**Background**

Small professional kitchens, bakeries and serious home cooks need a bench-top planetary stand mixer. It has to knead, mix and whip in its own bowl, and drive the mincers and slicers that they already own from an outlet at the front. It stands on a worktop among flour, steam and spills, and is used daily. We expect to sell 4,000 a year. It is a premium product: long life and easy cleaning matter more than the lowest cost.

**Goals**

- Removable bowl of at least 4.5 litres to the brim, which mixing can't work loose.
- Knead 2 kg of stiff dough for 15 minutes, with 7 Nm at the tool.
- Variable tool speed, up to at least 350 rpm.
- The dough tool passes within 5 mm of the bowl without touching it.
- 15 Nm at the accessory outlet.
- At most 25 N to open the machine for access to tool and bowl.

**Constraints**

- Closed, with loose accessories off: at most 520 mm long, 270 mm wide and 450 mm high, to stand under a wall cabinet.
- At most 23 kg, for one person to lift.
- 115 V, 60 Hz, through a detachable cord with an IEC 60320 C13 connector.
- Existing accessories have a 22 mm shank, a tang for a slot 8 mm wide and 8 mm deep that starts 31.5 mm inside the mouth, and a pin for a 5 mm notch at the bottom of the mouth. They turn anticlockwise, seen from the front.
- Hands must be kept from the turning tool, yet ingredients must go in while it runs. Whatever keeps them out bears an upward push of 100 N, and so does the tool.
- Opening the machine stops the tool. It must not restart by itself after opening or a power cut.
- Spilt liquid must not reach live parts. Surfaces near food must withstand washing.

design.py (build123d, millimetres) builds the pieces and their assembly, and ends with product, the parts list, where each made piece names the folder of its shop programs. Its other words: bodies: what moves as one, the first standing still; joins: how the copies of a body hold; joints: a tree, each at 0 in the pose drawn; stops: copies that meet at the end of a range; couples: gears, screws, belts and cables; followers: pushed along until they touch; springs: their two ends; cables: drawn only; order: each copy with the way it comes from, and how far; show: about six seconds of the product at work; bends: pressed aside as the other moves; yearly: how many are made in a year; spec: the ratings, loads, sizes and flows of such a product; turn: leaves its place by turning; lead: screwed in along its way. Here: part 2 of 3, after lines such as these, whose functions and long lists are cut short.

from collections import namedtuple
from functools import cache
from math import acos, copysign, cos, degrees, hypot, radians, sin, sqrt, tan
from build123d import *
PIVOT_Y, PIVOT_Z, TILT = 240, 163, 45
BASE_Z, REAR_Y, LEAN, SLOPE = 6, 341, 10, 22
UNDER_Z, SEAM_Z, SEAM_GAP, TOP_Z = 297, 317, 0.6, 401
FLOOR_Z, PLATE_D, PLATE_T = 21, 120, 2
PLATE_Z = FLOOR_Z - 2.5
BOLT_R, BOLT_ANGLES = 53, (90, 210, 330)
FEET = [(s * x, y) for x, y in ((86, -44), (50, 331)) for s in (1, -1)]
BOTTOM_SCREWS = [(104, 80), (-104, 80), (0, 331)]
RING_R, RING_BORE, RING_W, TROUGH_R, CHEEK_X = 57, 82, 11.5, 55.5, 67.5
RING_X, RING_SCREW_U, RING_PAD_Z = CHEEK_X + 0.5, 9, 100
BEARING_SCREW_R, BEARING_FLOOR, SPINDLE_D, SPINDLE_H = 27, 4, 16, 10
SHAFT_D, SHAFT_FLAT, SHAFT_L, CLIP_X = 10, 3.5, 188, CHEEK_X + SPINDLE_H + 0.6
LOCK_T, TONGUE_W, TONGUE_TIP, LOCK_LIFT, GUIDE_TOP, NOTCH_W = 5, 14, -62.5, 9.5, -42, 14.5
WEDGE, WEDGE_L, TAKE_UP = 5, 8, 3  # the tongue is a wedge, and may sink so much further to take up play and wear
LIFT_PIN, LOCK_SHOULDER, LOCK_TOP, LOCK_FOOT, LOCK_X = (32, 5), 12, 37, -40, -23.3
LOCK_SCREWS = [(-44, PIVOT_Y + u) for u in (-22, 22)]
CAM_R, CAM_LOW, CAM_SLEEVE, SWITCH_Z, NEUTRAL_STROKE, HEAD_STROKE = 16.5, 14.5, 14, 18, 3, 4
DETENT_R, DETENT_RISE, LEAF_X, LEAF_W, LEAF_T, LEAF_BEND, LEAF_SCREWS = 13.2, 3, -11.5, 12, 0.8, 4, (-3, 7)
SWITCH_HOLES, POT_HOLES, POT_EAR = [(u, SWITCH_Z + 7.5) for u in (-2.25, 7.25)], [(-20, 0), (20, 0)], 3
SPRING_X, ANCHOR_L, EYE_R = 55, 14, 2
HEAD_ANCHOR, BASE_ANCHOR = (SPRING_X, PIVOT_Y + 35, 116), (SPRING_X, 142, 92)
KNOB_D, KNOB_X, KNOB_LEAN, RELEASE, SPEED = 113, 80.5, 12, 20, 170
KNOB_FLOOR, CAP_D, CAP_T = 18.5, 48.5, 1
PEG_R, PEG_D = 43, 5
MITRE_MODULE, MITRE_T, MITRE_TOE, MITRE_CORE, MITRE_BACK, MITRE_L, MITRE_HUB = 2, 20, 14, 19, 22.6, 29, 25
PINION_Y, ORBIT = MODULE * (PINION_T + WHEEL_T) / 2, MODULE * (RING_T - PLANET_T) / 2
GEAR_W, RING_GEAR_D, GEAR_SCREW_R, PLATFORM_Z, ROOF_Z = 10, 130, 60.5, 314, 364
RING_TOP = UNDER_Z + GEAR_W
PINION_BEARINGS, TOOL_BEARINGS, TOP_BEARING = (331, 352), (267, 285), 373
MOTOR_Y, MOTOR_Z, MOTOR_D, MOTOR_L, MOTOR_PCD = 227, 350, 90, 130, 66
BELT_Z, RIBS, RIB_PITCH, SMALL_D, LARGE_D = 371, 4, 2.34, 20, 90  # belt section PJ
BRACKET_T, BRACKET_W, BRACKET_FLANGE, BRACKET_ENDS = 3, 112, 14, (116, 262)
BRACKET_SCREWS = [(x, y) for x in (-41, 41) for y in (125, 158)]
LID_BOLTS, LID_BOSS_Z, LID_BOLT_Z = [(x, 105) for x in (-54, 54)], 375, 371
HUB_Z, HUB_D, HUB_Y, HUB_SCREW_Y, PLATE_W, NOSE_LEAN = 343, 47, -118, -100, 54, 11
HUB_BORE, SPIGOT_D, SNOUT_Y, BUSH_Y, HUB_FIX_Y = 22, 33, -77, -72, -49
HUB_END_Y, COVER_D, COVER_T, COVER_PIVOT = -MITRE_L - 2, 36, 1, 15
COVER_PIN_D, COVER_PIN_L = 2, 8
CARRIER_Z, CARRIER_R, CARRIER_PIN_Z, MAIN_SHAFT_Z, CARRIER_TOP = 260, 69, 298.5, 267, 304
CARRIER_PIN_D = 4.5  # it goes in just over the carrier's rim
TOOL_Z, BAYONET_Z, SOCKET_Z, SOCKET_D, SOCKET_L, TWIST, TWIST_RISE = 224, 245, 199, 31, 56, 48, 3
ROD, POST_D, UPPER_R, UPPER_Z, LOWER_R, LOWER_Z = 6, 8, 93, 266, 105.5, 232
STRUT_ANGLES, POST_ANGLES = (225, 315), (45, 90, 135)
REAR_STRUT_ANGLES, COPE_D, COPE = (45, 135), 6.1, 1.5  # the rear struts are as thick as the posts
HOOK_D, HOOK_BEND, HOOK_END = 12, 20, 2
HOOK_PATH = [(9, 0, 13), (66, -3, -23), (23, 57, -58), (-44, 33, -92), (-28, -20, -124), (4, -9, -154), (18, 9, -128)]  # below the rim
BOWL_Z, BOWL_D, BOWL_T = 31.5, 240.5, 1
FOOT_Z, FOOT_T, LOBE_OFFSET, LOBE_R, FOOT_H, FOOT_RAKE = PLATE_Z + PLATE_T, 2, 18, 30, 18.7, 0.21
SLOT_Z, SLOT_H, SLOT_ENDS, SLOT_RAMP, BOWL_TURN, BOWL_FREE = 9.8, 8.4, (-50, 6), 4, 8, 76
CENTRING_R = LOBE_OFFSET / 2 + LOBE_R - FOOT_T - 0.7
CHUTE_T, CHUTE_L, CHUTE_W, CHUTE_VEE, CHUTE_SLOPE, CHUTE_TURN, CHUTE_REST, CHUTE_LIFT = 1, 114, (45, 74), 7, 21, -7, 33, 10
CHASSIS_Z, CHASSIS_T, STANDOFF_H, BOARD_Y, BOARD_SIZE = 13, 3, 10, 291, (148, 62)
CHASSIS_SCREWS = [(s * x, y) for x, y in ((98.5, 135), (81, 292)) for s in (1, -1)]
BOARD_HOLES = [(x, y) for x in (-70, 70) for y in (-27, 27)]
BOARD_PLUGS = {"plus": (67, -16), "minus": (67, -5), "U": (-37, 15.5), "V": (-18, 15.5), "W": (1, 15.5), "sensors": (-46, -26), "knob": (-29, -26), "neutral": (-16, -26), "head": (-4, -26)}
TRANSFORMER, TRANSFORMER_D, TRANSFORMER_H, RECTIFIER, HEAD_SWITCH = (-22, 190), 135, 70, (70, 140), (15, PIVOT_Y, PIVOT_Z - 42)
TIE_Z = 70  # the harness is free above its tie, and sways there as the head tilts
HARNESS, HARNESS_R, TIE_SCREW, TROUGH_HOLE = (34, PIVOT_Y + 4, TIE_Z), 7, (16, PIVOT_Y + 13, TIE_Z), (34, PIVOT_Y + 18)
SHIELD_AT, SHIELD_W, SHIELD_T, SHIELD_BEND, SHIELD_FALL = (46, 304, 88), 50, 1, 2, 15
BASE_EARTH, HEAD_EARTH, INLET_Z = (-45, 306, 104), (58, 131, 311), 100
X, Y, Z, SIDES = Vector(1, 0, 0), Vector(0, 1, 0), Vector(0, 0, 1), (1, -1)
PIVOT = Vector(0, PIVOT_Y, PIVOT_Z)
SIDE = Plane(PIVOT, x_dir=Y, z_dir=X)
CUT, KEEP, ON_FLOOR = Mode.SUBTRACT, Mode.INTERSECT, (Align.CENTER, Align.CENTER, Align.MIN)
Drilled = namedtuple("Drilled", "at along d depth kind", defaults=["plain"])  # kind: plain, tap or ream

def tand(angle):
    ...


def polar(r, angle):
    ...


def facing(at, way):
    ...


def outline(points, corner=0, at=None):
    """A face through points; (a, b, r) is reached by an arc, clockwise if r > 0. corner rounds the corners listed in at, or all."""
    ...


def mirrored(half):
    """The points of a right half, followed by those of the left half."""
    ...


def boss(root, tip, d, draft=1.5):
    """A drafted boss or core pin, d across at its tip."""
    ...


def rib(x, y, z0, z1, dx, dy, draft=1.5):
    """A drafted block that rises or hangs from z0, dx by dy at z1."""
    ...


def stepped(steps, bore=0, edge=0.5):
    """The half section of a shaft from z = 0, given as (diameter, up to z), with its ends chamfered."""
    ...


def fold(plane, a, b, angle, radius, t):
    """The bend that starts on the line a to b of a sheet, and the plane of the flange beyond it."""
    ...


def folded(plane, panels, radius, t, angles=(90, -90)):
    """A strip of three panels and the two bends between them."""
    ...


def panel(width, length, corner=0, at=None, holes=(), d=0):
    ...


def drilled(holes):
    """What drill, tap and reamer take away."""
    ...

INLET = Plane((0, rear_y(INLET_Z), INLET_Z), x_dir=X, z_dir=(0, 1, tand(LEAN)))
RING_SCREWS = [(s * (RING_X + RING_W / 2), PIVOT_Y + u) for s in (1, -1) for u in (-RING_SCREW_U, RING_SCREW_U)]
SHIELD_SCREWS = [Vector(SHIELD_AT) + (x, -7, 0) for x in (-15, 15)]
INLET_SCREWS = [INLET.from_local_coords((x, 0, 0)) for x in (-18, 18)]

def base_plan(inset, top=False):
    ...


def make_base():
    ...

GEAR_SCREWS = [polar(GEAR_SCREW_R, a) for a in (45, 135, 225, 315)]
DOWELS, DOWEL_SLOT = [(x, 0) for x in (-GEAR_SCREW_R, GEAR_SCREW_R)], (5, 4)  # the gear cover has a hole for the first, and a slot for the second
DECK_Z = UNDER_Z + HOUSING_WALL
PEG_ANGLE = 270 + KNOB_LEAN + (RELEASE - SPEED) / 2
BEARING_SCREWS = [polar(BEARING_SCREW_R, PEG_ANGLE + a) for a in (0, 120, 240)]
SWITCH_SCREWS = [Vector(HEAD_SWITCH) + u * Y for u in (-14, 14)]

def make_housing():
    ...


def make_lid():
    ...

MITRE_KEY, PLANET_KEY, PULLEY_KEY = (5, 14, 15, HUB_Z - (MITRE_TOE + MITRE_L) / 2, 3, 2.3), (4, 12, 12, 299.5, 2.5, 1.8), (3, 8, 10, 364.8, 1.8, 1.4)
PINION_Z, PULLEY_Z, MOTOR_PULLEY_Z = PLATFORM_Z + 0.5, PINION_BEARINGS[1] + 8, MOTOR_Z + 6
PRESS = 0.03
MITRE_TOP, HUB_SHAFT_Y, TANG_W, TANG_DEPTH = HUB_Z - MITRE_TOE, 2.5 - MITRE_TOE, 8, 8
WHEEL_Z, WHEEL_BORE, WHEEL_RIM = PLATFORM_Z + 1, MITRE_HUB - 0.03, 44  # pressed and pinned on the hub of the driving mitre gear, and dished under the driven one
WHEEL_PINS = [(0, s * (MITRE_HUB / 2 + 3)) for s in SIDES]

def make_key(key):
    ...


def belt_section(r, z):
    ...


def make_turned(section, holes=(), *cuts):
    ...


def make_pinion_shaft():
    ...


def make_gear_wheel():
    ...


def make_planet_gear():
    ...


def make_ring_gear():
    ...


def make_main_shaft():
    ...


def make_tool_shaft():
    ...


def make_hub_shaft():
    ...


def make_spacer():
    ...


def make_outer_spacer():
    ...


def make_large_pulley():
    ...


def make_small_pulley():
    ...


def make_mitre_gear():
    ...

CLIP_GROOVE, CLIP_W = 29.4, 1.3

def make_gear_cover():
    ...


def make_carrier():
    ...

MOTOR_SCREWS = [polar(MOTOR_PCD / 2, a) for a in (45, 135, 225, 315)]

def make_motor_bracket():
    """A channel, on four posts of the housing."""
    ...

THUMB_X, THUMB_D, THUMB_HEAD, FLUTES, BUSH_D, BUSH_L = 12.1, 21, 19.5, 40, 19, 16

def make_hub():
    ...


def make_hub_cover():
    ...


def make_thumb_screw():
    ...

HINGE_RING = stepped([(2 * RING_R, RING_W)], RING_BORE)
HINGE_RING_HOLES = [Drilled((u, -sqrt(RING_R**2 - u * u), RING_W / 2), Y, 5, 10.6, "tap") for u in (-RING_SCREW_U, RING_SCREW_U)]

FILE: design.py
CLIP_AT, KNOB_SEAT = SHAFT_L / 2 - CLIP_X, SHAFT_L / 2 - KNOB_X
CROSS_SHAFT = stepped([(SHAFT_D, CLIP_AT - 1.05), (8, CLIP_AT), (SHAFT_D, SHAFT_L - CLIP_AT), (8, SHAFT_L - CLIP_AT + 1.05), (SHAFT_D, SHAFT_L)], edge=1)

CROSS_SHAFT_HOLES = [Drilled((0, 0, 0), Z, 3, 7, "tap"), Drilled((0, 0, SHAFT_L), -Z, 3, 7, "tap")]
FLANGE_Z, LOCK_BEND = RING_W + 0.8, 3


def d_hole(more):
    with BuildSketch() as hole:
        Circle(SHAFT_D / 2 + more)
        split(bisect_by=Plane((0, SHAFT_FLAT + more, 0), z_dir=-Y))
    return hole.face()


def make_hinge_ring():
    return make_turned(HINGE_RING, HINGE_RING_HOLES)


def make_cross_shaft():
    return make_turned(CROSS_SHAFT, CROSS_SHAFT_HOLES, Solid.make_box(10, 5, SHAFT_L, Plane((-5, SHAFT_FLAT, 0))))


def make_tilt_bearing():
    r, spindle, bore = RING_BORE / 2 - 0.12, SPINDLE_D / 2, SHAFT_D / 2 + 0.12
    with BuildPart() as bearing:
        revolve(Plane.XZ * outline([(bore, -7), (spindle - 0.12, -7), (spindle - 0.05, 0), (r - 0.16, 0), (r, FLANGE_Z), (47, FLANGE_Z), (46.9, FLANGE_Z + 2.5), (r - 2.7, FLANGE_Z + 2.5),
                                    (r - 3.2, BEARING_FLOOR), (9.6, BEARING_FLOOR), (9.4, SPINDLE_H), (bore + 0.2, SPINDLE_H)]), Axis.Z)
        with PolarLocations(0, 3, 60):
            add(rib(23.5, 0, BEARING_FLOOR - 1, SPINDLE_H - 2, 30, 2))
        add(boss((PEG_R, 0, FLANGE_Z + 1), (PEG_R, 0, FLANGE_Z + 9.5), PEG_D, 1))
        with PolarLocations(BEARING_SCREW_R, 3):
            add(boss((0, 0, BEARING_FLOOR + 1), (0, 0, -1), 5.4, 1), mode=CUT)
    return bearing.part


def knob_body(inset=0):
    r = KNOB_D / 2 - inset
    with BuildPart() as body:
        revolve(Plane.XZ * outline([(0, 0), (r, 0), (r - 0.3, 14 - inset), (27 + inset / 3, 22 - inset, -130), (24.5 + inset / 3, KNOB_FLOOR - inset), (0, KNOB_FLOOR - inset)], 0.5 if inset else 1.5, at=[2]), Axis.Z)
        grip = outline([(27 + inset, 11), (r - 0.4, 11 - inset), (r - 1, 30 - 0.7 * inset), (37.5 + inset / 2, 36.5 - 1.1 * inset), (27.5 + inset, 22 - inset / 2)])
        add(Solid.extrude(Plane.YZ.offset(-10) * grip, 20 * X) & rib(0, 42, 5, 37, 8.5 - 2 * inset, 40, 2))
    return body.part


def make_knob():
    stop = 180 - (RELEASE + SPEED) / 2 - degrees((PEG_D / 2 + 1.1) / PEG_R)
    with BuildPart() as ribs:
        add([Rot(Z=90 + a) * rib(31, 0, 21, 5, 50.6, 1.6, 0.7) for a in (-stop, stop)])
        add([Rot(Z=90 + s * stop) * rib(PEG_R, -7 * s, 21, 5, 1.6, 14, 0.7) for s in SIDES])  # they back the stops
        add([Rot(Z=90 + a) * rib(31, 0, 21, 10.5, 50.6, 1.3, 0.7) for a in (-30, 30, -130, 130, 180)])
        add(knob_body(1.2), mode=KEEP)
    with BuildPart() as knob:
        add(knob_body())
        add(knob_body(2.5), mode=CUT)
        add(ribs.part)
        extrude(Pos(Z=0.5) * d_hole(2.3), KNOB_FLOOR - 2, taper=-0.6)
        # it slips on the shaft's flat, and is screwed to its end
        extrude(d_hole(0.15), KNOB_SEAT, taper=0.55, mode=CUT)
        add([boss((0, 0, KNOB_FLOOR + 1), (0, 0, z), d, 1) for d, z in ((6.4, KNOB_SEAT + 2.5), (3.3, KNOB_SEAT - 1))], mode=CUT)
    return knob.part


def make_knob_cap():
    """The self-adhesive disc in the knob's middle; it hides the screw."""
    with BuildPart() as cap:
        Cylinder(CAP_D / 2, CAP_T, align=ON_FLOOR)
    return cap.part


def detent_track(less):
    """Low at neutral and at release; a steep ramp leads up to the speeds."""
    low, high, turn = DETENT_R - less, DETENT_R + DETENT_RISE - less, 1.7 * less
    return outline([polar(high, 202 + turn), (*polar(high, 358 - turn), -high), polar(low, 10 - turn), (*polar(low, 100), -low), (*polar(low, 190 + turn), -low)])


def make_cam():
    """Its finger lifts the lock bolt, the dip in its disc frees the switch at neutral, and its drum bears the detent leaf. The sleeve carries the potentiometer."""
    r, reach, drum, top = CAM_R, LIFT_PIN[0] + 4.5, 17, -LOCK_T / 2 - LOCK_X - 0.7
    disc = [polar(CAM_LOW, 66), (*polar(CAM_LOW, 93), -CAM_LOW), polar(r, 105), (-r, 0, -r), (*polar(r, -45), -r), (reach, -4), (reach, 0), (r, 0), (*polar(r, 58), -r)]
    with BuildPart() as cam:
        extrude(Pos(Z=1) * outline(disc), 4, dir=Z)
        for less, z, mode in (((0, 0.12), 5, Mode.ADD), ((2.8, 2.6), 4, CUT)):
            loft([Pos(Z=h) * detent_track(k) for h, k in zip((z, drum), less)], ruled=True, mode=mode)
        add([boss((0, 0, 3), (0, 0, z), d, 0.6) for z, d in ((0, 18), (top, 15.5))])
        extrude(Rot(Z=KNOB_LEAN) * d_hole((CAM_SLEEVE - SHAFT_D) / 2), 13, dir=-Z, taper=0.5)
        with Locations(Pos(Z=top) * Rot(Z=KNOB_LEAN)):
            add(extrude(d_hole(0.04), 8, dir=-Z, mode=Mode.PRIVATE) + extrude(Pos(Z=-8) * d_hole(0.04), 26, dir=-Z, taper=-0.5, mode=Mode.PRIVATE), mode=CUT)
            add(boss((0, 0, 0.5), (0, 0, -3), 7, 40), mode=CUT)  # leads the shaft in
    return cam.part


LEAF_PLANE = Plane((LEAF_X, LEAF_SCREWS[1] + 5, LOCK_TOP), x_dir=X, z_dir=-Z)


def leaf_panels():
    end = LEAF_PLANE.origin.Y
    return panel(LEAF_W, end + DETENT_R - LEAF_BEND, 2, [0, 3], [(0, end - u) for u in LEAF_SCREWS], 3.3), panel(LEAF_W, LOCK_TOP - LEAF_T - LEAF_BEND), panel(LEAF_W, 5, 2, [1, 2])


def make_detent_leaf():
    """Presses on the cam with 16 N at neutral, and twice that on top of the ramp."""
    return folded(LEAF_PLANE, leaf_panels(), LEAF_BEND, LEAF_T)


KEEPER_Z = LOCK_TOP + LOCK_BEND + TAKE_UP + 1  # the bolt hangs by this pin until the lock unit is fitted
LOCK_HOLES = [Drilled((*LIFT_PIN, LOCK_T), -Z, 5, 6, "ream"), Drilled((0, KEEPER_Z, LOCK_T), -Z, 2, 6)]
LOCK_PLANE = Plane((-54, 0, LOCK_FOOT), x_dir=-Y, z_dir=Z)
LOCK_BRACKET_HOLES = [*[Drilled((LOCK_X, *p), -X, d, 4.5, "tap") for d, places in ((2, SWITCH_HOLES), (3, POT_HOLES)) for p in places],
                      *[Drilled((LEAF_X, u, LOCK_TOP + LOCK_BEND), -Z, 3, 4.5, "tap") for u in LEAF_SCREWS]]


def lock_face():
    w, (u, v), shoulder = TONGUE_W / 2, LIFT_PIN, GUIDE_TOP + TAKE_UP
    points = mirrored([(w, shoulder), (w + 4, shoulder), (w + 4, LOCK_SHOULDER), (2.5, LOCK_SHOULDER), (2.5, KEEPER_Z + 2.5)])
    points[2:3] = [(w + 4, -14), (u + 6, v - 6), (u + 6, LOCK_SHOULDER)]
    tongue = [(-w, TONGUE_TIP + WEDGE_L), (WEDGE_L * tand(WEDGE) - w, TONGUE_TIP), (w - 0.8, TONGUE_TIP), (w, TONGUE_TIP + 1)]
    with BuildSketch() as face:
        add(outline(points + tongue))
        with Locations((0, (TAKE_UP - LOCK_LIFT + 0.3) / 2)):
            SlotCenterToCenter(LOCK_LIFT + TAKE_UP, SHAFT_D + 0.3, rotation=90, mode=CUT)
    return face.face()


def make_lock_bolt():
    with BuildPart() as bolt:
        extrude(lock_face(), LOCK_T)
        add(drilled(LOCK_HOLES), mode=CUT)
    return bolt.part


def lock_panels():
    w, start, low = 58, LOCK_PLANE.origin.X, LOCK_FOOT + 2 * LOCK_BEND
    return (panel(w, LOCK_X - 2 * LOCK_BEND - start, 4, [0, 3], [(y - PIVOT_Y, x - start) for x, y in LOCK_SCREWS], 4.8),
            panel(w, LOCK_TOP - LOCK_BEND - low, holes=[(0, -low)], d=CAM_SLEEVE + 1), panel(w, 8.7 - LOCK_X, 4, [1, 2], [(0, -LOCK_X - LOCK_BEND)], 7.6))


def make_lock_bracket():
    with BuildPart() as bracket:
        add(folded(LOCK_PLANE, lock_panels(), LOCK_BEND, LOCK_BEND))
        add(drilled(LOCK_BRACKET_HOLES), mode=CUT)
    return bracket.part


# ---------------------------------------------------------------- bowl, hook, guard, chute
BOWL_BOLT = [(0, -11), (2.4, -11), (3, -10.4), (3, -2), (2.3, -2), (2.3, 0), (4.3, 0), (4.3, 4.45), (9.5, 8), (9.5, 10), (5.5, 12.4, -10), (0, 13, -30)]
BOLT_FLATS = 7, 0.8, 3.8  # for a spanner: across, from, to
SOCKET_DEPTH, SLOT_W, SLOT_FLOOR = 34.5, 6.4, 3
SOCKET = stepped([(SOCKET_D, SOCKET_L)], edge=0.8)
SOCKET_HOLES = [Drilled((0, 0, SOCKET_L), -Z, 15, SOCKET_DEPTH, "ream")]
PIN_AT = BAYONET_Z - SOCKET_Z - (SLOT_W - 6) / 2
# The pin rests in an upright pocket, TWIST_RISE above the channel that leads to it.
BAYONET_SLOTS = {0: [(0, PIN_AT), (0, PIN_AT - TWIST_RISE), (7, PIN_AT - TWIST_RISE)], TWIST: [(0, SOCKET_L + 4), (0, PIN_AT - TWIST_RISE), (-7, PIN_AT - TWIST_RISE)]}
STRUT_L = hypot(LOWER_R - UPPER_R, UPPER_Z - LOWER_Z) - 2 * COPE
POST_L = UNDER_Z - UPPER_Z - COPE
STRUT_COPES, POST_COPES = (-COPE, STRUT_L + COPE), (-COPE,)
POST_HOLES = [Drilled((0, 0, POST_L), -Z, 5, 10, "tap")]


def bowl_line():
    """The outside of the bowl, from the middle of its bottom to the edge of its rim."""
    with BuildLine() as line:
        edge = Line((0, 0), (16.5, 0))
        for radius, angle in ((60, 41.5), (150, 45.5)):
            edge = JernArc(edge @ 1, edge % 1, radius, angle)
        edge = Line(edge @ 1, edge @ 1 + (edge % 1) * 59)
        for radius, angle in ((4, -87), (7.7, -60)):
            edge = JernArc(edge @ 1, edge % 1, radius, angle)
    return line.wire()


def make_bowl():
    with BuildPart() as bowl:
        with BuildSketch(Plane.XZ):
            with BuildLine():
                offset(bowl_line(), BOWL_T, side=Side.LEFT)
            make_face()
            split(bisect_by=Plane.YZ.offset(BOWL_D / 2), keep=Keep.BOTTOM)
        revolve(axis=Axis.Z)
    return bowl.part

def make_bowl_foot():
    """A rounded triangle; each corner has a rising slot, which wedges under a bolt's head well before its end."""
    tip, (start, end) = LOBE_OFFSET + LOBE_R - FOOT_T, SLOT_ENDS
    with BuildPart() as slot:
        with BuildSketch(Plane.XZ.rotated((0, 0, start))):
            with Locations((LOBE_R - 1, 0)):
                Rectangle(6, SLOT_H)
        revolve(axis=Axis.Z, revolution_arc=end - start)
        add([Solid.make_cylinder(SLOT_H / 2, 6, Plane(polar(LOBE_R - 4, a), z_dir=polar(1, a))) for a in SLOT_ENDS])
    with BuildPart() as foot:
        with BuildSketch():
            for r, mode in ((LOBE_R, Mode.ADD), (LOBE_R - FOOT_T, CUT)):
                add(outline([polar(LOBE_OFFSET + 2 * r, a) for a in (0, 120, 240)], r), mode=mode)
        extrude(amount=FOOT_H + 1)
        top = Plane((tip, 0, FOOT_H), z_dir=(-FOOT_RAKE, 0, 1))
        add(Solid.make_box(200, 200, 30, Plane((-100, -100, -5))).split(top).intersect(*[Rot(Z=a) * Solid.make_box(200, 200, 30, Plane((-100, -100, -5))).split(top) for a in (120, 240)]), mode=CUT)
        with PolarLocations(LOBE_OFFSET, 3):
            add(Pos(Z=SLOT_Z) * Rot(X=SLOT_RAMP) * slot.part, mode=CUT)
    return foot.part


def make_bowl_bolt():
    flats, low, high = BOLT_FLATS
    return make_turned(BOWL_BOLT, (), *[block(10, 2, low, high, 0, s * (flats / 2 + 1)) for s in SIDES])


def make_bowl_plate():
    with BuildPart() as plate:
        with BuildSketch():
            Circle(PLATE_D / 2)
            Circle(CENTRING_R + 0.5, mode=CUT)
            with PolarLocations(BOLT_R, 3, BOLT_ANGLES[0]):
                Circle(3.2, mode=CUT)
        extrude(amount=PLATE_T)
    return plate.part


HOOK_WAY = (Vector(HOOK_PATH[1]) - Vector(HOOK_PATH[0])).normalized()
HOOK_SEAT = Drilled(Vector(HOOK_PATH[0]) + 16 * HOOK_WAY, -HOOK_WAY, HOOK_D + 0.1, 16)


def bayonet_slot(angle):
    """The slot is cut from two directions: the way in, and the seat at its closed end."""
    path = BAYONET_SLOTS[angle]
    with BuildSketch() as slot:
        for a, b in zip(path, path[1:]):
            SlotArc(Edge.make_line(a, b), SLOT_W)
    return slot.face()


def make_hook_socket():
    with BuildPart() as socket:
        revolve(Plane.XZ * outline(SOCKET), Axis.Z)
        add(drilled(SOCKET_HOLES), mode=CUT)
        add(Solid.make_cylinder(HOOK_SEAT.d / 2, HOOK_SEAT.depth, Plane(HOOK_SEAT.at, z_dir=HOOK_SEAT.along)), mode=CUT)
        for angle in BAYONET_SLOTS:
            way = Plane.XZ.rotated((0, 0, angle)).offset(SLOT_FLOOR)
            extrude(way * bayonet_slot(angle), 14, dir=way.z_dir, mode=CUT)
    return socket.part


def make_hook():
    with BuildPart() as hook:
        with BuildLine():
            FilletPolyline(HOOK_PATH, radius=HOOK_BEND)
        with BuildSketch(Plane(HOOK_PATH[0], z_dir=HOOK_WAY)):
            Circle(HOOK_D / 2)
        sweep()
        chamfer(hook.faces().filter_by(GeomType.PLANE).edges(), HOOK_END)
    return hook.part


def make_guard_ring(radius):
    """A hoop, butt-welded and dressed."""
    with BuildPart() as ring:
        Torus(radius, ROD / 2)
    return ring.part


def make_upper_ring():
    return make_guard_ring(UPPER_R)


def make_lower_ring():
    return make_guard_ring(LOWER_R)


def make_rod(length, d, copes, holes=()):
    """Its ends are coped to sit on the rings."""
    with BuildPart() as rod:
        Cylinder(d / 2, length, align=ON_FLOOR)
        with Locations([(0, 0, z) for z in copes]):
            Cylinder(COPE_D / 2, 2 * d, rotation=(90, 0, 0), mode=CUT)
        if holes:
            add(drilled(holes), mode=CUT)
    return rod.part


def make_guard_strut():
    return make_rod(STRUT_L, ROD, STRUT_COPES)


def make_rear_strut():
    return make_rod(STRUT_L, POST_D, STRUT_COPES)


def make_guard_post():
    return make_rod(POST_L, POST_D, POST_COPES, POST_HOLES)


CHUTE_BEND, CHUTE_KEEL_R, CHUTE_NOTCH = 2, 10, (20.3, 30, 3.4)
CHUTE_FLOOR = [(9, 0), (CHUTE_L, 0), (CHUTE_L, CHUTE_W[1]), (0, CHUTE_W[0]), (9, 0, 130)]
CHUTE_EDGE = hypot(CHUTE_L, CHUTE_W[1] - CHUTE_W[0])
CHUTE_NOSE = (4, 8.8), (10, 22)


def chute_wall():
    with BuildSketch() as wall:
        add(outline([(0, 0), (CHUTE_EDGE, 0), (CHUTE_EDGE + 4, 16), (76, 29), (24, 30), (16, 26.9), CHUTE_NOSE[1]], 4, at=[2, 3]))
        with Locations(CHUTE_NOTCH[:2]):
            Circle(CHUTE_NOTCH[2], mode=CUT)
    return wall.face()


def chute_tab():
    """Turned out from the far wall's nose, it meets a strut, so the chute can't slide round the rings when the head is up."""
    w = (Vector(CHUTE_NOSE[1]) - CHUTE_NOSE[0]).length
    return outline([(0, 0), (w, 0), (w, 21.7), (0, 26.5)], 2, at=[2, 3])


def chute_floor():
    keel, floor = fold(Plane.XY, CHUTE_FLOOR[0], CHUTE_FLOOR[1], CHUTE_VEE, CHUTE_KEEL_R, CHUTE_T)
    return keel, floor.shift_origin(floor.origin - CHUTE_FLOOR[0][0] * X)


def make_chute():
    """A tapering trough with a shallow keel along x; the notches catch under the guard's upper ring."""
    keel, floor = chute_floor()
    corner, wall = fold(floor, CHUTE_FLOOR[3], CHUTE_FLOOR[2], 90 - CHUTE_VEE, CHUTE_BEND, CHUTE_T)
    with BuildPart() as chute:
        add([keel, corner])
        extrude(floor * outline(CHUTE_FLOOR[4:] + CHUTE_FLOOR[1:4]), CHUTE_T, dir=floor.z_dir)
        extrude(wall * chute_wall(), CHUTE_T, dir=wall.z_dir)
        mirror(about=Plane.XZ)
        bend, tab = fold(wall, *CHUTE_NOSE, -90, CHUTE_BEND, CHUTE_T)
        add(bend)
        extrude(tab * chute_tab(), CHUTE_T, dir=tab.z_dir)
    return chute.part


# ---------------------------------------------------------------- under the base
STANDOFFS, DRAIN = [(x, BOARD_Y + y) for x, y in BOARD_HOLES], (50, 237.5)


def make_bottom_cover():
    with BuildPart() as grid:
        add([rib(x, 126, BASE_Z - 1, BASE_Z + 2.5, 1.3, 430) for x in range(-75, 76, 50)] + [rib(0, y, BASE_Z - 1, BASE_Z + 2.5, 220, 1.3) for y in range(-10, 320, 55)])
        extrude(base_plan(9).moved(Pos(Z=-2)), 6, mode=KEEP)
    with BuildPart() as cover:
        extrude(base_plan(2.2), -2.5)
        add(grid.part)
        with BuildSketch(Plane.XY):
            with Locations(FEET + BOTTOM_SCREWS):
                Circle(2.4)  # ISO 273 coarse
            with Locations([(x, y) for x in (-50, 0, 50) for y in (127.5, 292.5)] + [DRAIN]):
                with GridLocations(8, 1, 5, 1):
                    SlotOverall(36, 3, rotation=90)
        extrude(amount=BASE_Z, mode=CUT)
    return cover.part


def chassis_face():
    with BuildSketch() as plate:
        add(outline(mirrored([(103.5, 122), (103.5, 140), (96.5, 215), (86, 295), (78, 324)]), 3))
        with Locations(DRAIN):
            RectangleRounded(48, 42, 6, mode=CUT)
        for places, d in ((CHASSIS_SCREWS + [RECTIFIER], 4.5), (STANDOFFS, 4.2), ([TRANSFORMER], 6.6)):
            with Locations(places):
                Circle(d / 2, mode=CUT)
    return plate.face()


def make_chassis_plate():
    with BuildPart() as plate:
        extrude(chassis_face(), CHASSIS_T)
    return plate.part


SHIELD_PLANE, SHIELD_ANGLES = Plane(SHIELD_AT, x_dir=X, z_dir=-Z), (SHIELD_FALL, 90 - SHIELD_FALL)


def shield_panels():
    return panel(SHIELD_W, 14, 3, [0, 3], [(p.X - SHIELD_AT[0], SHIELD_AT[1] - p.Y) for p in SHIELD_SCREWS], 3.4), panel(SHIELD_W, 32), panel(SHIELD_W, 56, 3, [1, 2])


def make_drip_shield():
    """What drips through the hinge's slot runs down it, ahead of the board, and out through the drain."""
    return folded(SHIELD_PLANE, shield_panels(), SHIELD_BEND, SHIELD_T, SHIELD_ANGLES)


def make_control_board():
    """Carries the no-volt release: a relay that holds itself in, and pulls in only with the head down and the knob at neutral.
    The gate drivers are fed through it and through the neutral switch's other contact, so the knob at neutral cuts them off."""
    with BuildPart() as board:
        with BuildSketch():
            Rectangle(*BOARD_SIZE)
            with Locations(BOARD_HOLES):
                Circle(1.6, mode=CUT)
        extrude(amount=1.6)
    return board.part


def make_spring(outer, wire, length):
    with BuildPart() as spring:
        with BuildSketch():
            Circle(outer / 2)
            Circle(outer / 2 - wire, mode=CUT)
        extrude(amount=length)
    return spring.part


LOCK_SPRING = dict(outer=10.5, wire=0.9, length=LOCK_TOP - LOCK_SHOULDER)
SPRING_FROM, SPRING_TO = (Vector(p) - ANCHOR_L * Z for p in (BASE_ANCHOR, HEAD_ANCHOR))
SPRING_WAY = (SPRING_TO - SPRING_FROM).normalized()
SPRING_ENDS = SPRING_FROM + EYE_R * SPRING_WAY, SPRING_TO - EYE_R * SPRING_WAY
BALANCE_SPRING = dict(outer=21, wire=2.2, length=(SPRING_ENDS[1] - SPRING_ENDS[0]).length)


def make_lock_spring():
    return make_spring(**LOCK_SPRING)


def make_balance_spring():
    return make_spring(**BALANCE_SPRING)


# ---------------------------------------------------------------- bought parts
@cache
def make_screw(d, length, pan=False):
    head, high = ({2: (4, 1.6), 3: (5.6, 2.4), 4.2: (8, 3.5)} if pan else {4: (7, 4), 5: (8.5, 5), 6: (10, 6)})[d]
    with BuildPart() as screw:
        revolve(Plane.XZ * outline([(0, -length), (d / 2, -length), (d / 2, 0), (head / 2, 0), (head / 2, high - 0.4), (head / 2 - 0.4, high), (0, high)]), Axis.Z)
        with BuildSketch(Plane.XY.offset(high)):
            RegularPolygon(0.45 * d, 6)
        extrude(amount=-high / 2, mode=CUT)
    return screw.part


@cache
def make_ring(bore, outer, length, gap=0):
    """A washer, seal, bearing ring or, with a gap, circlip."""
    with BuildPart() as ring:
        with BuildSketch():
            Circle(outer / 2)
            Circle(bore / 2, mode=CUT)
            if gap:
                Rectangle(outer, gap, align=(Align.MIN, Align.CENTER), mode=CUT)
        extrude(amount=length)
    return ring.part


@cache
def make_race(size, outer):
    bore, middle, d, w = {6902: (15, 19.2, 28, 7), 6001: (12, 17.1, 28, 8), 6901: (12, 15.8, 24, 6)}[size]
    r, seal = middle / 2 + 0.1 * outer, d / 2 - 1.8
    raceway = [(r, w / 2 + 1.5), (r - 0.6, w / 2), (r, w / 2 - 1.5)]
    if outer:
        return make_turned([(r, 0.3), (seal, 0.3), (seal, 0), (d / 2, 0), (d / 2, w), (seal, w), (seal, w - 0.3), (r, w - 0.3), *raceway])
    return make_turned([(r, 0), (bore / 2, 0), (bore / 2, w), (r, w), *raceway])


def make_spring_pin(d, length):
    """As driven in."""
    return make_ring(0.6 * d, d + PRESS, length, 0.5)


def make_grooved_pin(d, length):
    return make_turned(stepped([(d + PRESS, length / 2), (d, length)], edge=0.3))


def make_earth_lug():
    return make_ring(4.3, 8, 0.8) + block(4, 6, 0, 0.8, 0, 6) + block(4, 6, 0, 3.5, 0, 11)


def make_cable_tie():
    eye = Vector(TIE_SCREW) - HARNESS
    with BuildPart() as tie:
        with BuildSketch():
            SlotArc(Edge.make_line((0, 0), eye), 7)
            with Locations(eye):
                Circle(1.7, mode=CUT)
        extrude(amount=-1.5)
        Cylinder(HARNESS_R + 1, 4)
        Hole(HARNESS_R)
    return tie.part


def make_lock_nut(d):
    flats, hexagon, collar, high = {4: (7, 3.2, 6.4, 5), 8: (13, 6.8, 12, 9.2)}[d]
    with BuildPart() as nut:
        with BuildSketch():
            RegularPolygon(flats / 2, 6, major_radius=False)
        extrude(amount=hexagon)
        Cylinder(collar / 2, high, align=ON_FLOOR)
        Hole(d / 2)
    return nut.part


def make_motor():
    with BuildPart() as motor:
        revolve(Plane.XZ * outline([(0, -MOTOR_L), (MOTOR_D / 2, -MOTOR_L), (MOTOR_D / 2, 0), (18, 0), (18, 2), (5.1, 2), (5.1, -20), (0, -20)], 4, at=[1]), Axis.Z)
        with Locations(MOTOR_SCREWS):
            Hole(2.5, 11)
        with PolarLocations(MOTOR_D / 2, 16):  # the fan's air slots
            add([block(4, 5, z, z + 14) for z in (8 - MOTOR_L, -28)], mode=CUT)
    return motor.part


def make_motor_shaft():
    return make_turned(stepped([(9.98, 46.5)]), (), Solid.make_box(2, 10, 30, Plane((4.5, -5, 24))))


def make_belt():
    span = MOTOR_Y - PINION_Y
    wrap = degrees(acos((LARGE_D - SMALL_D) / 2 / span))
    large, small = belt_section(LARGE_D / 2, 0), belt_section(SMALL_D / 2, 0)
    with BuildPart() as belt:
        revolve(Plane.XZ.rotated((0, 0, 90 + wrap)) * outline(large), Axis.Z, 360 - 2 * wrap)
        revolve(Pos(Y=span) * (Plane.XZ.rotated((0, 0, 90 - wrap)) * outline(small)), Axis((0, span, 0), Z), 2 * wrap)
        for s in (1, -1):
            extrude(Plane.XZ.rotated((0, 0, 90 + s * wrap)) * outline(large), span * sin(radians(wrap)), dir=polar(1, 90 + s * (wrap - 90)))
    return belt.part


def make_eared(body, holes, d, t):
    """A unit's body with a flange of thickness t for two screws."""
    with BuildPart() as unit:
        with BuildSketch():
            SlotCenterToCenter(holes, 8)
            with GridLocations(holes, 1, 2, 1):
                Circle(d / 2, mode=CUT)
        extrude(amount=t)
        add(body)
    return unit.part


def block(dx, dy, z0, z1, x=0, y=0):
    return Solid.make_box(dx, dy, z1 - z0, Plane((x - dx / 2, y - dy / 2, z0)))


def make_potentiometer():
    """It rides on the cam's sleeve; two shoulder screws, loose in its ears, only keep it from turning."""
    return make_eared(Solid.make_cylinder(16, 10), 2 * POT_HOLES[1][0], 4.8, POT_EAR) - Solid.make_cylinder(10.1, 10)


def make_shoulder_screw():
    return make_turned([(0, -3), (1.5, -3), (1.5, 0), (2, 0), (2, POT_EAR + 0.2), (3.5, POT_EAR + 0.2), (3.5, POT_EAR + 2.5), (0, POT_EAR + 2.5)])


def make_pot_rotor():
    with BuildPart() as rotor:
        extrude(Face(Wire.make_circle(10)) - d_hole((CAM_SLEEVE - SHAFT_D) / 2), 9.6)
    return rotor.part


def make_neutral_switch():
    with BuildPart() as switch:
        add([block(20, 10, 0, 6.4, 2.5, SWITCH_Z + 5), *[block(0.5, 4, 2, 4.4, u, SWITCH_Z + 12) for u in (-5.5, 2.5, 10.5)]])
        add(Solid.make_cylinder(1.3, 6, Plane((0, SWITCH_Z, 3.2), z_dir=Y)), mode=CUT)
        with Locations(SWITCH_HOLES):
            Hole(1.1)
    return switch.part


def make_plunger(d, length):
    return make_turned([(0, 0), (d / 2, d / 2, -d / 2), (d / 2, length), (0, length)])


def make_head_switch():
    return make_eared(block(20, 14, 0, 20) + [block(0.5, 4.8, 20, 26, x) for x in (-5, 5)], 28, 3.2, 2.5) - Solid.make_cylinder(2.5, 12)


def make_inlet():
    with BuildPart() as inlet:
        add(make_eared(block(27, 29, -22, 0) + block(30, 37, 0, 3), 36, 3.2, 3))
        add(block(24, 16, -14, 3, 0, -5), mode=CUT)
        add([block(2, 4, -14, 0, x, y) for x, y in ((-7, -7), (7, -7), (0, -3))])
        add([block(0.8, 6, -30, -22, x, y) for x, y in ((-8, -6), (8, -6), (0, 4))])
    return inlet.part


def make_transformer():
    r, h = TRANSFORMER_D / 2, TRANSFORMER_H
    return make_turned([(3, 0), (r - 10, 0), (r, 10, -10), (r, h - 10), (r - 10, h, -10), (0, h), (0, 16), (3, 16)])


def make_rectifier():
    with BuildPart() as bridge:
        add([block(28.5, 28.5, 0, 11), *[block(6.3, 0.8, 11, 22, x, y) for x in (-9, 9) for y in (-9, 9)]])
        Hole(2.6)
    return bridge.part


def make_foot():
    return make_turned([(0, 0), (8, 0), (9, 3.5), (2, 3.5), (2, 12), (0, 12)])


def make_anchor():
    """The spring's hook passes through the eye, and swings in it as the head tilts."""
    with BuildPart() as anchor:
        revolve(Plane.XZ * outline([(0, 9), (3, 9), (3, 0), (5, 0), (5, -5 - ANCHOR_L), (0, -5 - ANCHOR_L)]), Axis.Z)
        add([block(5, 12, -6 - ANCHOR_L, -6, 4 * s) for s in SIDES], mode=CUT)
        add(Solid.make_cylinder(EYE_R, 10, Plane((-5, 0, -ANCHOR_L), z_dir=X)), mode=CUT)
    return anchor.part


def make_button_screw(d, length):
    head, high = {4: (7.6, 2.2), 6: (10.5, 3.3)}[d]
    return make_turned([(0, -length), (d / 2, -length), (d / 2, 0), (head / 2, 0), (0.35 * d, high, -d), (0, high)])


def make_cover_pin():
    r, grooved = COVER_PIN_D / 2, (COVER_PIN_D + PRESS) / 2
    return make_turned([(0, -COVER_PIN_L), (grooved, -COVER_PIN_L), (grooved, -2), (r, -2), (r, 0), (1.8, 0), (0, 1.2, -2)])


def make_bush(flange):
    return make_ring(15, BUSH_D, BUSH_L) + make_ring(15, 23, 2) if flange else make_ring(15, BUSH_D, BUSH_L)


# ---------------------------------------------------------------- places
def hub_at(y):
    return Pos(0, y, HUB_Z) * Rot(X=90)


def side_at(x):
    """On the pivot's axis, facing outward, with y up."""
    return Plane(PIVOT + x * X, x_dir=Y if x > 0 else -Y, z_dir=X if x > 0 else -X).location


def across(x, u=0, w=0):
    return SIDE.location * Pos(u, w, x)


def under(hole, gap=0):
    """A screw for that hole, over a grip of gap."""
    return facing(Vector(hole.at) - hole.along * gap, -hole.along)


CHUTE_PIVOT = Vector(*polar(LOWER_R, CHUTE_TURN), LOWER_Z)
CHUTE_AT = Pos(CHUTE_PIVOT) * Rot(Z=CHUTE_TURN) * Rot(Y=-CHUTE_SLOPE) * Pos(-CHUTE_REST, 0, ROD / 2)
STRUT_WAY = Vector(UPPER_R - LOWER_R, 0, UPPER_Z - LOWER_Z).normalized()
CHASSIS_TOP, BOARD_Z = CHASSIS_Z + CHASSIS_T, CHASSIS_Z + STANDOFF_H
STRUT_AT = Plane(Vector(LOWER_R, 0, LOWER_Z) + STRUT_WAY * COPE, x_dir=Y.cross(STRUT_WAY), z_dir=STRUT_WAY).location
BEARINGS_6902 = [(0, 0, RING_TOP), *[(0, -ORBIT, z) for z in TOOL_BEARINGS]]
EARTH_POINTS = [Pos(BASE_EARTH) * Rot(X=180), Pos(HEAD_EARTH)]
HUB_TURN = Rot(Z=180 / MITRE_T)
MITRES = Pos(Z=HUB_Z) * Rot(X=180), hub_at(0) * HUB_TURN

if __name__ == "__main__":
    knob, tilt_bearing, hinge_ring, mitre_gear, bowl_bolt = make_knob(), make_tilt_bearing(), make_hinge_ring(), make_mitre_gear(), make_bowl_bolt()
    assembly = Compound(children=[
        Location() * make_base(),  # Base-1
        Location() * make_bottom_cover(),  # Bottom cover-1
        *[Pos(*p, BASE_Z - 2.5) * Rot(X=180) * make_button_screw(4, 10) for p in BOTTOM_SCREWS],  # Bottom screw
        *[Pos(p) * make_foot() for p in FEET],  # Foot
        Pos(Z=PLATE_Z) * make_bowl_plate(),  # Bowl plate-1
        *[Pos(*polar(BOLT_R, a), FOOT_Z) * bowl_bolt for a in BOLT_ANGLES],  # Bowl bolt
        Pos(Z=FOOT_Z) * Rot(Z=BOLT_ANGLES[0] + BOWL_TURN) * make_bowl_foot(),  # Bowl foot-1
        Pos(Z=BOWL_Z) * make_bowl(),  # Bowl-1
        *[side_at(s * RING_X) * hinge_ring for s in SIDES],  # Hinge ring

        *[Pos(*p, RING_PAD_Z) * Rot(X=180) * make_screw(5, 16) for p in RING_SCREWS],  # Ring screw
        Pos(Z=CHASSIS_Z) * make_chassis_plate(),  # Chassis plate-1
        *[Pos(*p, CHASSIS_Z) * Rot(X=180) * make_screw(4, 10) for p in CHASSIS_SCREWS],  # Chassis screw
        *[Pos(*p, CHASSIS_Z) * make_ring(3, 4.2, STANDOFF_H) for p in STANDOFFS],  # Standoff
        Pos(0, BOARD_Y, BOARD_Z) * make_control_board(),  # Control board-1
        *[Pos(*p, BOARD_Z + 1.6) * make_screw(3, 6, True) for p in STANDOFFS],  # Board screw
        Pos(*TRANSFORMER, CHASSIS_TOP) * make_transformer(),  # Transformer-1
        Pos(*TRANSFORMER, CHASSIS_Z) * Rot(X=180) * make_button_screw(6, 16),  # Transformer screw-1
        Pos(*RECTIFIER, CHASSIS_TOP) * make_rectifier(),  # Rectifier-1
        Pos(*RECTIFIER, CHASSIS_Z) * Rot(X=180) * make_screw(4, 20),  # Rectifier screw-1
        Pos(*RECTIFIER, CHASSIS_TOP + 11) * make_lock_nut(4),  # Rectifier nut-1
        INLET.location * Rot(Z=180) * make_inlet(),  # Mains inlet-1
        *[facing(p + 3 * INLET.z_dir, INLET.z_dir) * make_screw(3, 8, True) for p in INLET_SCREWS],  # Unit screw
        Pos(HEAD_SWITCH) * Rot(Z=90) * make_head_switch(),  # Head switch-1
        Pos(*HEAD_SWITCH[:2], PIVOT_Z - RING_R - 3) * make_plunger(4.8, 22),  # Head switch plunger-1
        *[Pos(p + 2.5 * Z) * make_screw(3, 8, True) for p in SWITCH_SCREWS],  # Unit screw
        Location() * make_drip_shield(),  # Drip shield-1
        *[Pos(p - SHIELD_T * Z) * Rot(X=180) * make_screw(3, 6, True) for p in SHIELD_SCREWS],  # Shield screw
        Pos(HARNESS) * make_cable_tie(),  # Cable tie-1
        Pos(Vector(TIE_SCREW) - 1.5 * Z) * Rot(X=180) * make_screw(3, 6, True),  # Tie screw-1
        *[place * make_ring(4.3, 8, 0.5) for place in EARTH_POINTS],  # Earth washer
        *[place * Pos(Z=0.5) * make_earth_lug() for place in EARTH_POINTS],  # Earth lug
        *[place * Pos(Z=1.3) * make_screw(4, 8) for place in EARTH_POINTS],  # Earth screw
        *[Pos(p) * make_anchor() for p in (BASE_ANCHOR, HEAD_ANCHOR)],  # Spring anchor
        facing(SPRING_ENDS[0], SPRING_WAY) * Rot(Z=90) * make_balance_spring(),  # Balance spring-1
        Location() * make_housing(),  # Housing-1
        Location() * make_lid(),  # Lid-1
        *[Pos(*p, LID_BOLT_Z) * Rot(X=180) * make_screw(5, 12) for p in LID_BOLTS],  # Lid bolt
        *[side_at(s * CHEEK_X) * Rot(Z=90 + s * (PEG_ANGLE - 90)) * tilt_bearing for s in SIDES],  # Tilt bearing
        *[facing(PIVOT + (s * (CHEEK_X + BEARING_FLOOR), *p), s * X) * make_screw(5, 12) for s in SIDES for p in BEARING_SCREWS],  # Bearing screw
        across(-SHAFT_L / 2) * Rot(Z=KNOB_LEAN) * make_cross_shaft(),  # Cross shaft-1
        *[side_at(s * (CLIP_X - 0.8)) * make_ring(10.5, 18, 0.8) for s in SIDES],  # Wave washer
        *[side_at(s * CLIP_X) * make_ring(8, 16, 1, 6) for s in SIDES],  # Shaft clip
        *[side_at(s * KNOB_X) * Rot(Z=s * KNOB_LEAN) * knob for s in SIDES],  # Knob
        *[side_at(s * (SHAFT_L / 2 + 2.5)) * make_screw(3, 8, True) for s in SIDES],  # Knob screw
        *[side_at(s * (KNOB_X + KNOB_FLOOR)) * make_knob_cap() for s in SIDES],  # Knob cap
        across(LOCK_X + 0.3) * make_cam(),  # Cam-1
        Pos(PIVOT) * make_detent_leaf(),  # Detent leaf-1
        *[Pos(PIVOT + (LEAF_X, u, LOCK_TOP - LEAF_T)) * Rot(X=180) * make_screw(3, 6, True) for u in LEAF_SCREWS],  # Leaf screw
        Pos(PIVOT) * make_lock_bracket(),  # Lock bracket-1
        *[Pos(*p, PIVOT_Z + LOCK_FOOT + LOCK_BEND) * make_screw(4.2, 9.5, True) for p in LOCK_SCREWS],  # Lock bracket screw
        across(-LOCK_T / 2) * make_lock_bolt(),  # Lock bolt-1
        across(2, *LIFT_PIN) * Rot(X=180) * make_grooved_pin(5, 24),  # Lift pin-1
        across(-6, 0, KEEPER_Z) * make_spring_pin(2, 12),  # Keeper pin-1
        Pos(PIVOT + LOCK_SHOULDER * Z) * make_lock_spring(),  # Lock spring-1
        side_at(LOCK_X - LOCK_BEND) * make_potentiometer(),  # Potentiometer-1
        side_at(LOCK_X - LOCK_BEND - 0.2) * Rot(Z=-KNOB_LEAN) * make_pot_rotor(),  # Potentiometer rotor-1
        *[side_at(LOCK_X - LOCK_BEND) * Pos(p) * make_shoulder_screw() for p in POT_HOLES],  # Potentiometer screw
        across(LOCK_X) * make_neutral_switch(),  # Neutral switch-1
        Pos(PIVOT + (LOCK_X + 3.2, 0, CAM_LOW)) * make_plunger(2.4, 6.5),  # Neutral switch plunger-1
        *[across(LOCK_X + 6.4, *p) * make_screw(2, 10, True) for p in SWITCH_HOLES],  # Switch screw
        Location() * make_motor_bracket(),  # Motor bracket-1
        *[Pos(*p, MOTOR_Z + BRACKET_T) * make_ring(4.3, 9, 0.8) for p in BRACKET_SCREWS],  # Bracket washer
        *[Pos(*p, MOTOR_Z + BRACKET_T + 0.8) * make_screw(4, 12) for p in BRACKET_SCREWS],  # Bracket screw
        Pos(0, MOTOR_Y, MOTOR_Z) * make_motor(),  # Motor-1
        Pos(0, MOTOR_Y, MOTOR_Z - 19.5) * make_motor_shaft(),  # Motor shaft-1
        *[Pos(x, MOTOR_Y + y, MOTOR_Z + BRACKET_T) * make_screw(5, 12) for x, y in MOTOR_SCREWS],  # Motor screw
        Pos(0, MOTOR_Y, MOTOR_PULLEY_Z) * make_small_pulley(),  # Small pulley-1
        facing((10.5, MOTOR_Y, MOTOR_PULLEY_Z + 4.5), X) * make_turned([(0, -6), (2, -6), (2, 0), (0, 0)]),  # Set screw-1
        Pos(0, PINION_Y, BELT_Z) * make_belt(),  # Belt-1
        Pos(0, PINION_Y, PULLEY_Z) * make_large_pulley(),  # Large pulley-1
        Pos(0, PINION_Y, PULLEY_KEY[3]) * make_key(PULLEY_KEY),  # Pulley key-1
        Pos(0, PINION_Y, PULLEY_Z + 10) * make_ring(8.4, 16, 1.6),  # Pulley washer-1
        Pos(0, PINION_Y, PULLEY_Z + 11.6) * make_lock_nut(8),  # Pulley nut-1
        Pos(0, PINION_Y, PINION_Z) * make_pinion_shaft(),  # Pinion shaft-1
        *[Pos(0, PINION_Y, z) * make_race(6001, False) for z in PINION_BEARINGS],  # Pinion bearing inner ring
        *[Pos(0, PINION_Y, z) * make_race(6001, True) for z in PINION_BEARINGS],  # Pinion bearing outer ring
        Pos(0, PINION_Y, PINION_BEARINGS[0] + 8) * make_spacer(),  # Spacer-1
        *[Pos(p) * make_ring(24, CLIP_GROOVE, 1.2, 7) for p in ((0, PINION_Y, PINION_BEARINGS[0] - 1.2), (0, -ORBIT, TOOL_BEARINGS[1] + 7))],  # Bore circlip
        Location() * make_gear_cover(),  # Gear cover-1
        *[Pos(*p, PLATFORM_Z + 4) * make_screw(4, 20) for p in GEAR_SCREWS],  # Cover screw
        *[Pos(*p, PLATFORM_Z - 6) * make_grooved_pin(4, 10) for p in DOWELS],  # Cover dowel
        Pos(Z=UNDER_Z) * make_ring_gear(),  # Ring gear-1
        Pos(Z=MAIN_SHAFT_Z) * make_main_shaft(),  # Main shaft-1
        *[Pos(p) * make_race(6902, False) for p in BEARINGS_6902],  # Bearing inner ring
        *[Pos(p) * make_race(6902, True) for p in BEARINGS_6902],  # Bearing outer ring
        Pos(Z=TOP_BEARING) * make_race(6901, False),  # Top bearing inner ring-1
        Pos(Z=TOP_BEARING) * make_race(6901, True),  # Top bearing outer ring-1
        Pos(Z=WHEEL_Z) * make_gear_wheel(),  # Gear wheel-1
        *[Pos(*p, WHEEL_Z) * make_grooved_pin(3, 8) for p in WHEEL_PINS],  # Wheel pin
        *[place * mitre_gear for place in MITRES],  # Mitre gear
        *[place * Pos(Z=HUB_Z - MITRE_KEY[3]) * Rot(Z=a) * make_key(MITRE_KEY) for place in MITRES for a in (0, 180)],  # Mitre key
        *[place * Pos(Z=MITRE_TOE - 1) * make_ring(14.3, 18.5, 1, 2) for place in MITRES],  # Mitre circlip
        Location() * make_carrier(),  # Carrier-1
        facing((-12, 0, CARRIER_PIN_Z), X) * make_spring_pin(CARRIER_PIN_D, 24),  # Carrier pin-1
        Pos(0, -ORBIT, CARRIER_Z) * make_ring(15, 24, 5),  # Lip seal-1
        Pos(0, -ORBIT, TOOL_BEARINGS[0] + 7) * make_outer_spacer(),  # Outer spacer-1
        Pos(0, -ORBIT, TOOL_Z) * make_tool_shaft(),  # Tool shaft-1
        Pos(0, -ORBIT, UNDER_Z - 5) * make_planet_gear(),  # Planet gear-1
        Pos(0, -ORBIT, PLANET_KEY[3]) * make_key(PLANET_KEY),  # Planet key-1
        Pos(0, -ORBIT, RING_TOP) * make_ring(11.5, 15, 1, 2),  # Planet circlip-1
        facing((0, -ORBIT + 4, BAYONET_Z), -Y) * make_grooved_pin(6, 20),  # Bayonet pin-1
        Pos(0, -ORBIT, SOCKET_Z) * make_hook_socket(),  # Hook socket-1
        Pos(0, -ORBIT, SOCKET_Z) * make_hook(),  # Dough hook-1
        hub_at(HUB_END_Y) * make_hub(),  # Hub-1
        hub_at(HUB_END_Y + 2) * make_bush(True),  # Hub bush-1
        hub_at(BUSH_Y - 2 + BUSH_L) * make_bush(False),  # Front bush-1
        hub_at(HUB_SHAFT_Y) * HUB_TURN * make_hub_shaft(),  # Hub shaft-1
        Pos(0, HUB_FIX_Y, ROOF_Z) * make_screw(5, 12),  # Hub screw-1
        hub_at(HUB_Y) * make_hub_cover(),  # Hub cover-1
        hub_at(HUB_Y - COVER_T) * Pos(Y=COVER_PIVOT) * make_ring(2.2, 4.5, 0.5),  # Cover washer-1
        hub_at(HUB_Y - COVER_T - 0.5) * Pos(Y=COVER_PIVOT) * make_cover_pin(),  # Cover pin-1
        facing((THUMB_X, HUB_SCREW_Y, HUB_Z), X) * make_thumb_screw(),  # Thumb screw-1
        Pos(Z=UPPER_Z) * make_upper_ring(),  # Upper guard ring-1
        Pos(Z=LOWER_Z) * make_lower_ring(),  # Lower guard ring-1
        *[Rot(Z=a) * STRUT_AT * make_guard_strut() for a in STRUT_ANGLES],  # Guard strut
        *[Rot(Z=a) * STRUT_AT * make_rear_strut() for a in REAR_STRUT_ANGLES],  # Rear strut
        *[Rot(Z=a) * Pos(UPPER_R, 0, UNDER_Z - POST_L) * make_guard_post() for a in POST_ANGLES],  # Guard post
        *[Pos(*polar(UPPER_R, a), DECK_Z) * make_screw(5, 12) for a in POST_ANGLES],  # Guard screw
        CHUTE_AT * make_chute(),  # Chute-1
    ])


# ---------------------------------------------------------------- product
def each(name, *numbers):
    return [f"{name}-{n}" for n in (numbers if len(numbers) > 1 else range(1, numbers[0] + 1))]


def one(*names):
    return [n if n[-1].isdigit() else n + "-1" for n in names]


def put(copies, way, travel, **more):
    return {"put": one(copies) if isinstance(copies, str) and copies[0] != "@" else [copies] if isinstance(copies, str) else copies, "from": list(way), "travel": travel, **more}


def group(name, first, *steps):
    return {"group": name, "steps": [{"put": one(first)}, *steps]}


def races(name, n):
    return [f"{name} inner ring-{n}", f"{name} outer ring-{n}"]


def hinge(name, on, moves, at, axis, **more):
    return {"name": name, "type": "hinge", "on": on, "moves": moves, "at": list(at), "axis": list(axis), **more}


def slide(name, on, moves, at, travel):
    return {"name": name, "type": "slide", "on": on, "moves": moves, "at": list(at), "axis": list(Z), "range": [0, travel]}


def lead(colour, d, *stops):
    """A wire through stops (x, y, z); a fourth entry names the body, if it isn't the frame."""
    stops = [tuple(s) for s in stops]
    points = [Vector(s[:3]) for s in stops]
    ways = [(b - a).normalized() for a, b in zip(points[:1] + points, points[1:] + points[-1:])]
    return {"d": d, "finish": f"{colour} plastic", "through": [[s[3] if len(s) > 3 else "frame", list(p), list(w)] for s, p, w in zip(stops, points, ways)]}


def pad(name, side=0):
    x, y = BOARD_PLUGS[name]
    return (x + 1.25 * side, BOARD_Y + y, BOARD_Z + 1.6), (x + 1.25 * side, BOARD_Y + y, BOARD_Z + 30)


def lug(n):
    return [tuple((EARTH_POINTS[n] * Pos(0, y, z)).position) for y, z in ((14, 2.2), (26, 4))]


def riser(d, angle):
    """A wire's place in the harness: from over the board down through a drip loop, up through its tie, and with slack through the trough."""
    x, y = polar(HARNESS_R - d / 2, angle)
    loop = (6 - x, 260 + y / 2, TIE_Z - 24), (19, 249 + y / 2, TIE_Z - 42 - x)
    return *loop, *[Vector(HARNESS) + (x, y, z) for z in (-24, 0, 6)], *[(TROUGH_HOLE[0] + x, TROUGH_HOLE[1] + y, z, "head") for z in (108, 135)]


def tab(x, y):
    return RECTIFIER[0] + x, RECTIFIER[1] + y, CHASSIS_TOP + 22


def inlet_tab(x, y):
    return tuple(INLET.from_local_coords((x, y, -30))), tuple(INLET.from_local_coords((x, y, -40)))


def coil(angle, z, r=TRANSFORMER_D / 2 - 0.2):
    return Vector(*TRANSFORMER, z) + polar(r, angle)


MOTOR_END = MOTOR_Z - MOTOR_L
PAINT, STEEL, BRIGHT = "#e9e9e6 paint", "zinc steel", "stainless steel"
MADE = {
    ("aluminium A380", PAINT): ["Base", "Housing", "Lid", "Carrier"],
    ("aluminium A380", "aluminium"): ["Gear cover"],
    ("aluminium 6061-T6", PAINT): ["Hinge ring"],
    ("aluminium 6061-T6", "aluminium"): ["Hub", "Large pulley"],
    ("aluminium 5052-H32", "aluminium"): ["Chassis plate", "Drip shield"],
    ("stainless steel 304", BRIGHT): ["Bowl", "Bowl foot", "Bowl bolt", "Bowl plate", "Hook socket", "Dough hook", "Upper guard ring", "Lower guard ring", "Guard strut", "Rear strut", "Guard post", "Chute", "Hub cover"],
    ("stainless steel 303", BRIGHT): ["Thumb screw"],
    ("stainless steel 420", BRIGHT): ["Tool shaft", "Hub shaft"],
    ("alloy steel 42CrMo4", "steel"): ["Main shaft", "Ring gear"],
    ("case-hardening steel 16MnCr5", "steel"): ["Pinion shaft", "Gear wheel", "Planet gear", "Mitre gear"],
    ("free-cutting steel 11SMnPb30", "steel"): ["Small pulley", "Spacer", "Outer spacer"],
    ("free-cutting steel 11SMnPb30", STEEL): ["Cross shaft"],
    ("mild steel S235", STEEL): ["Motor bracket", "Lock bracket"],
    ("steel C45", "blackened steel"): ["Lock bolt"],
    ("spring steel", "steel"): ["Lock spring", "Balance spring", "Detent leaf"],
    ("PC", "#d8d8d6 plastic"): ["Knob", "Knob cap"],
    ("PBT-GF30", "dark grey plastic"): ["Tilt bearing"],
    ("acetal (POM)", "white plastic"): ["Cam"],
    ("ABS V0", "dark grey plastic"): ["Bottom cover"],
    ("FR4", "green plastic"): ["Control board"]}
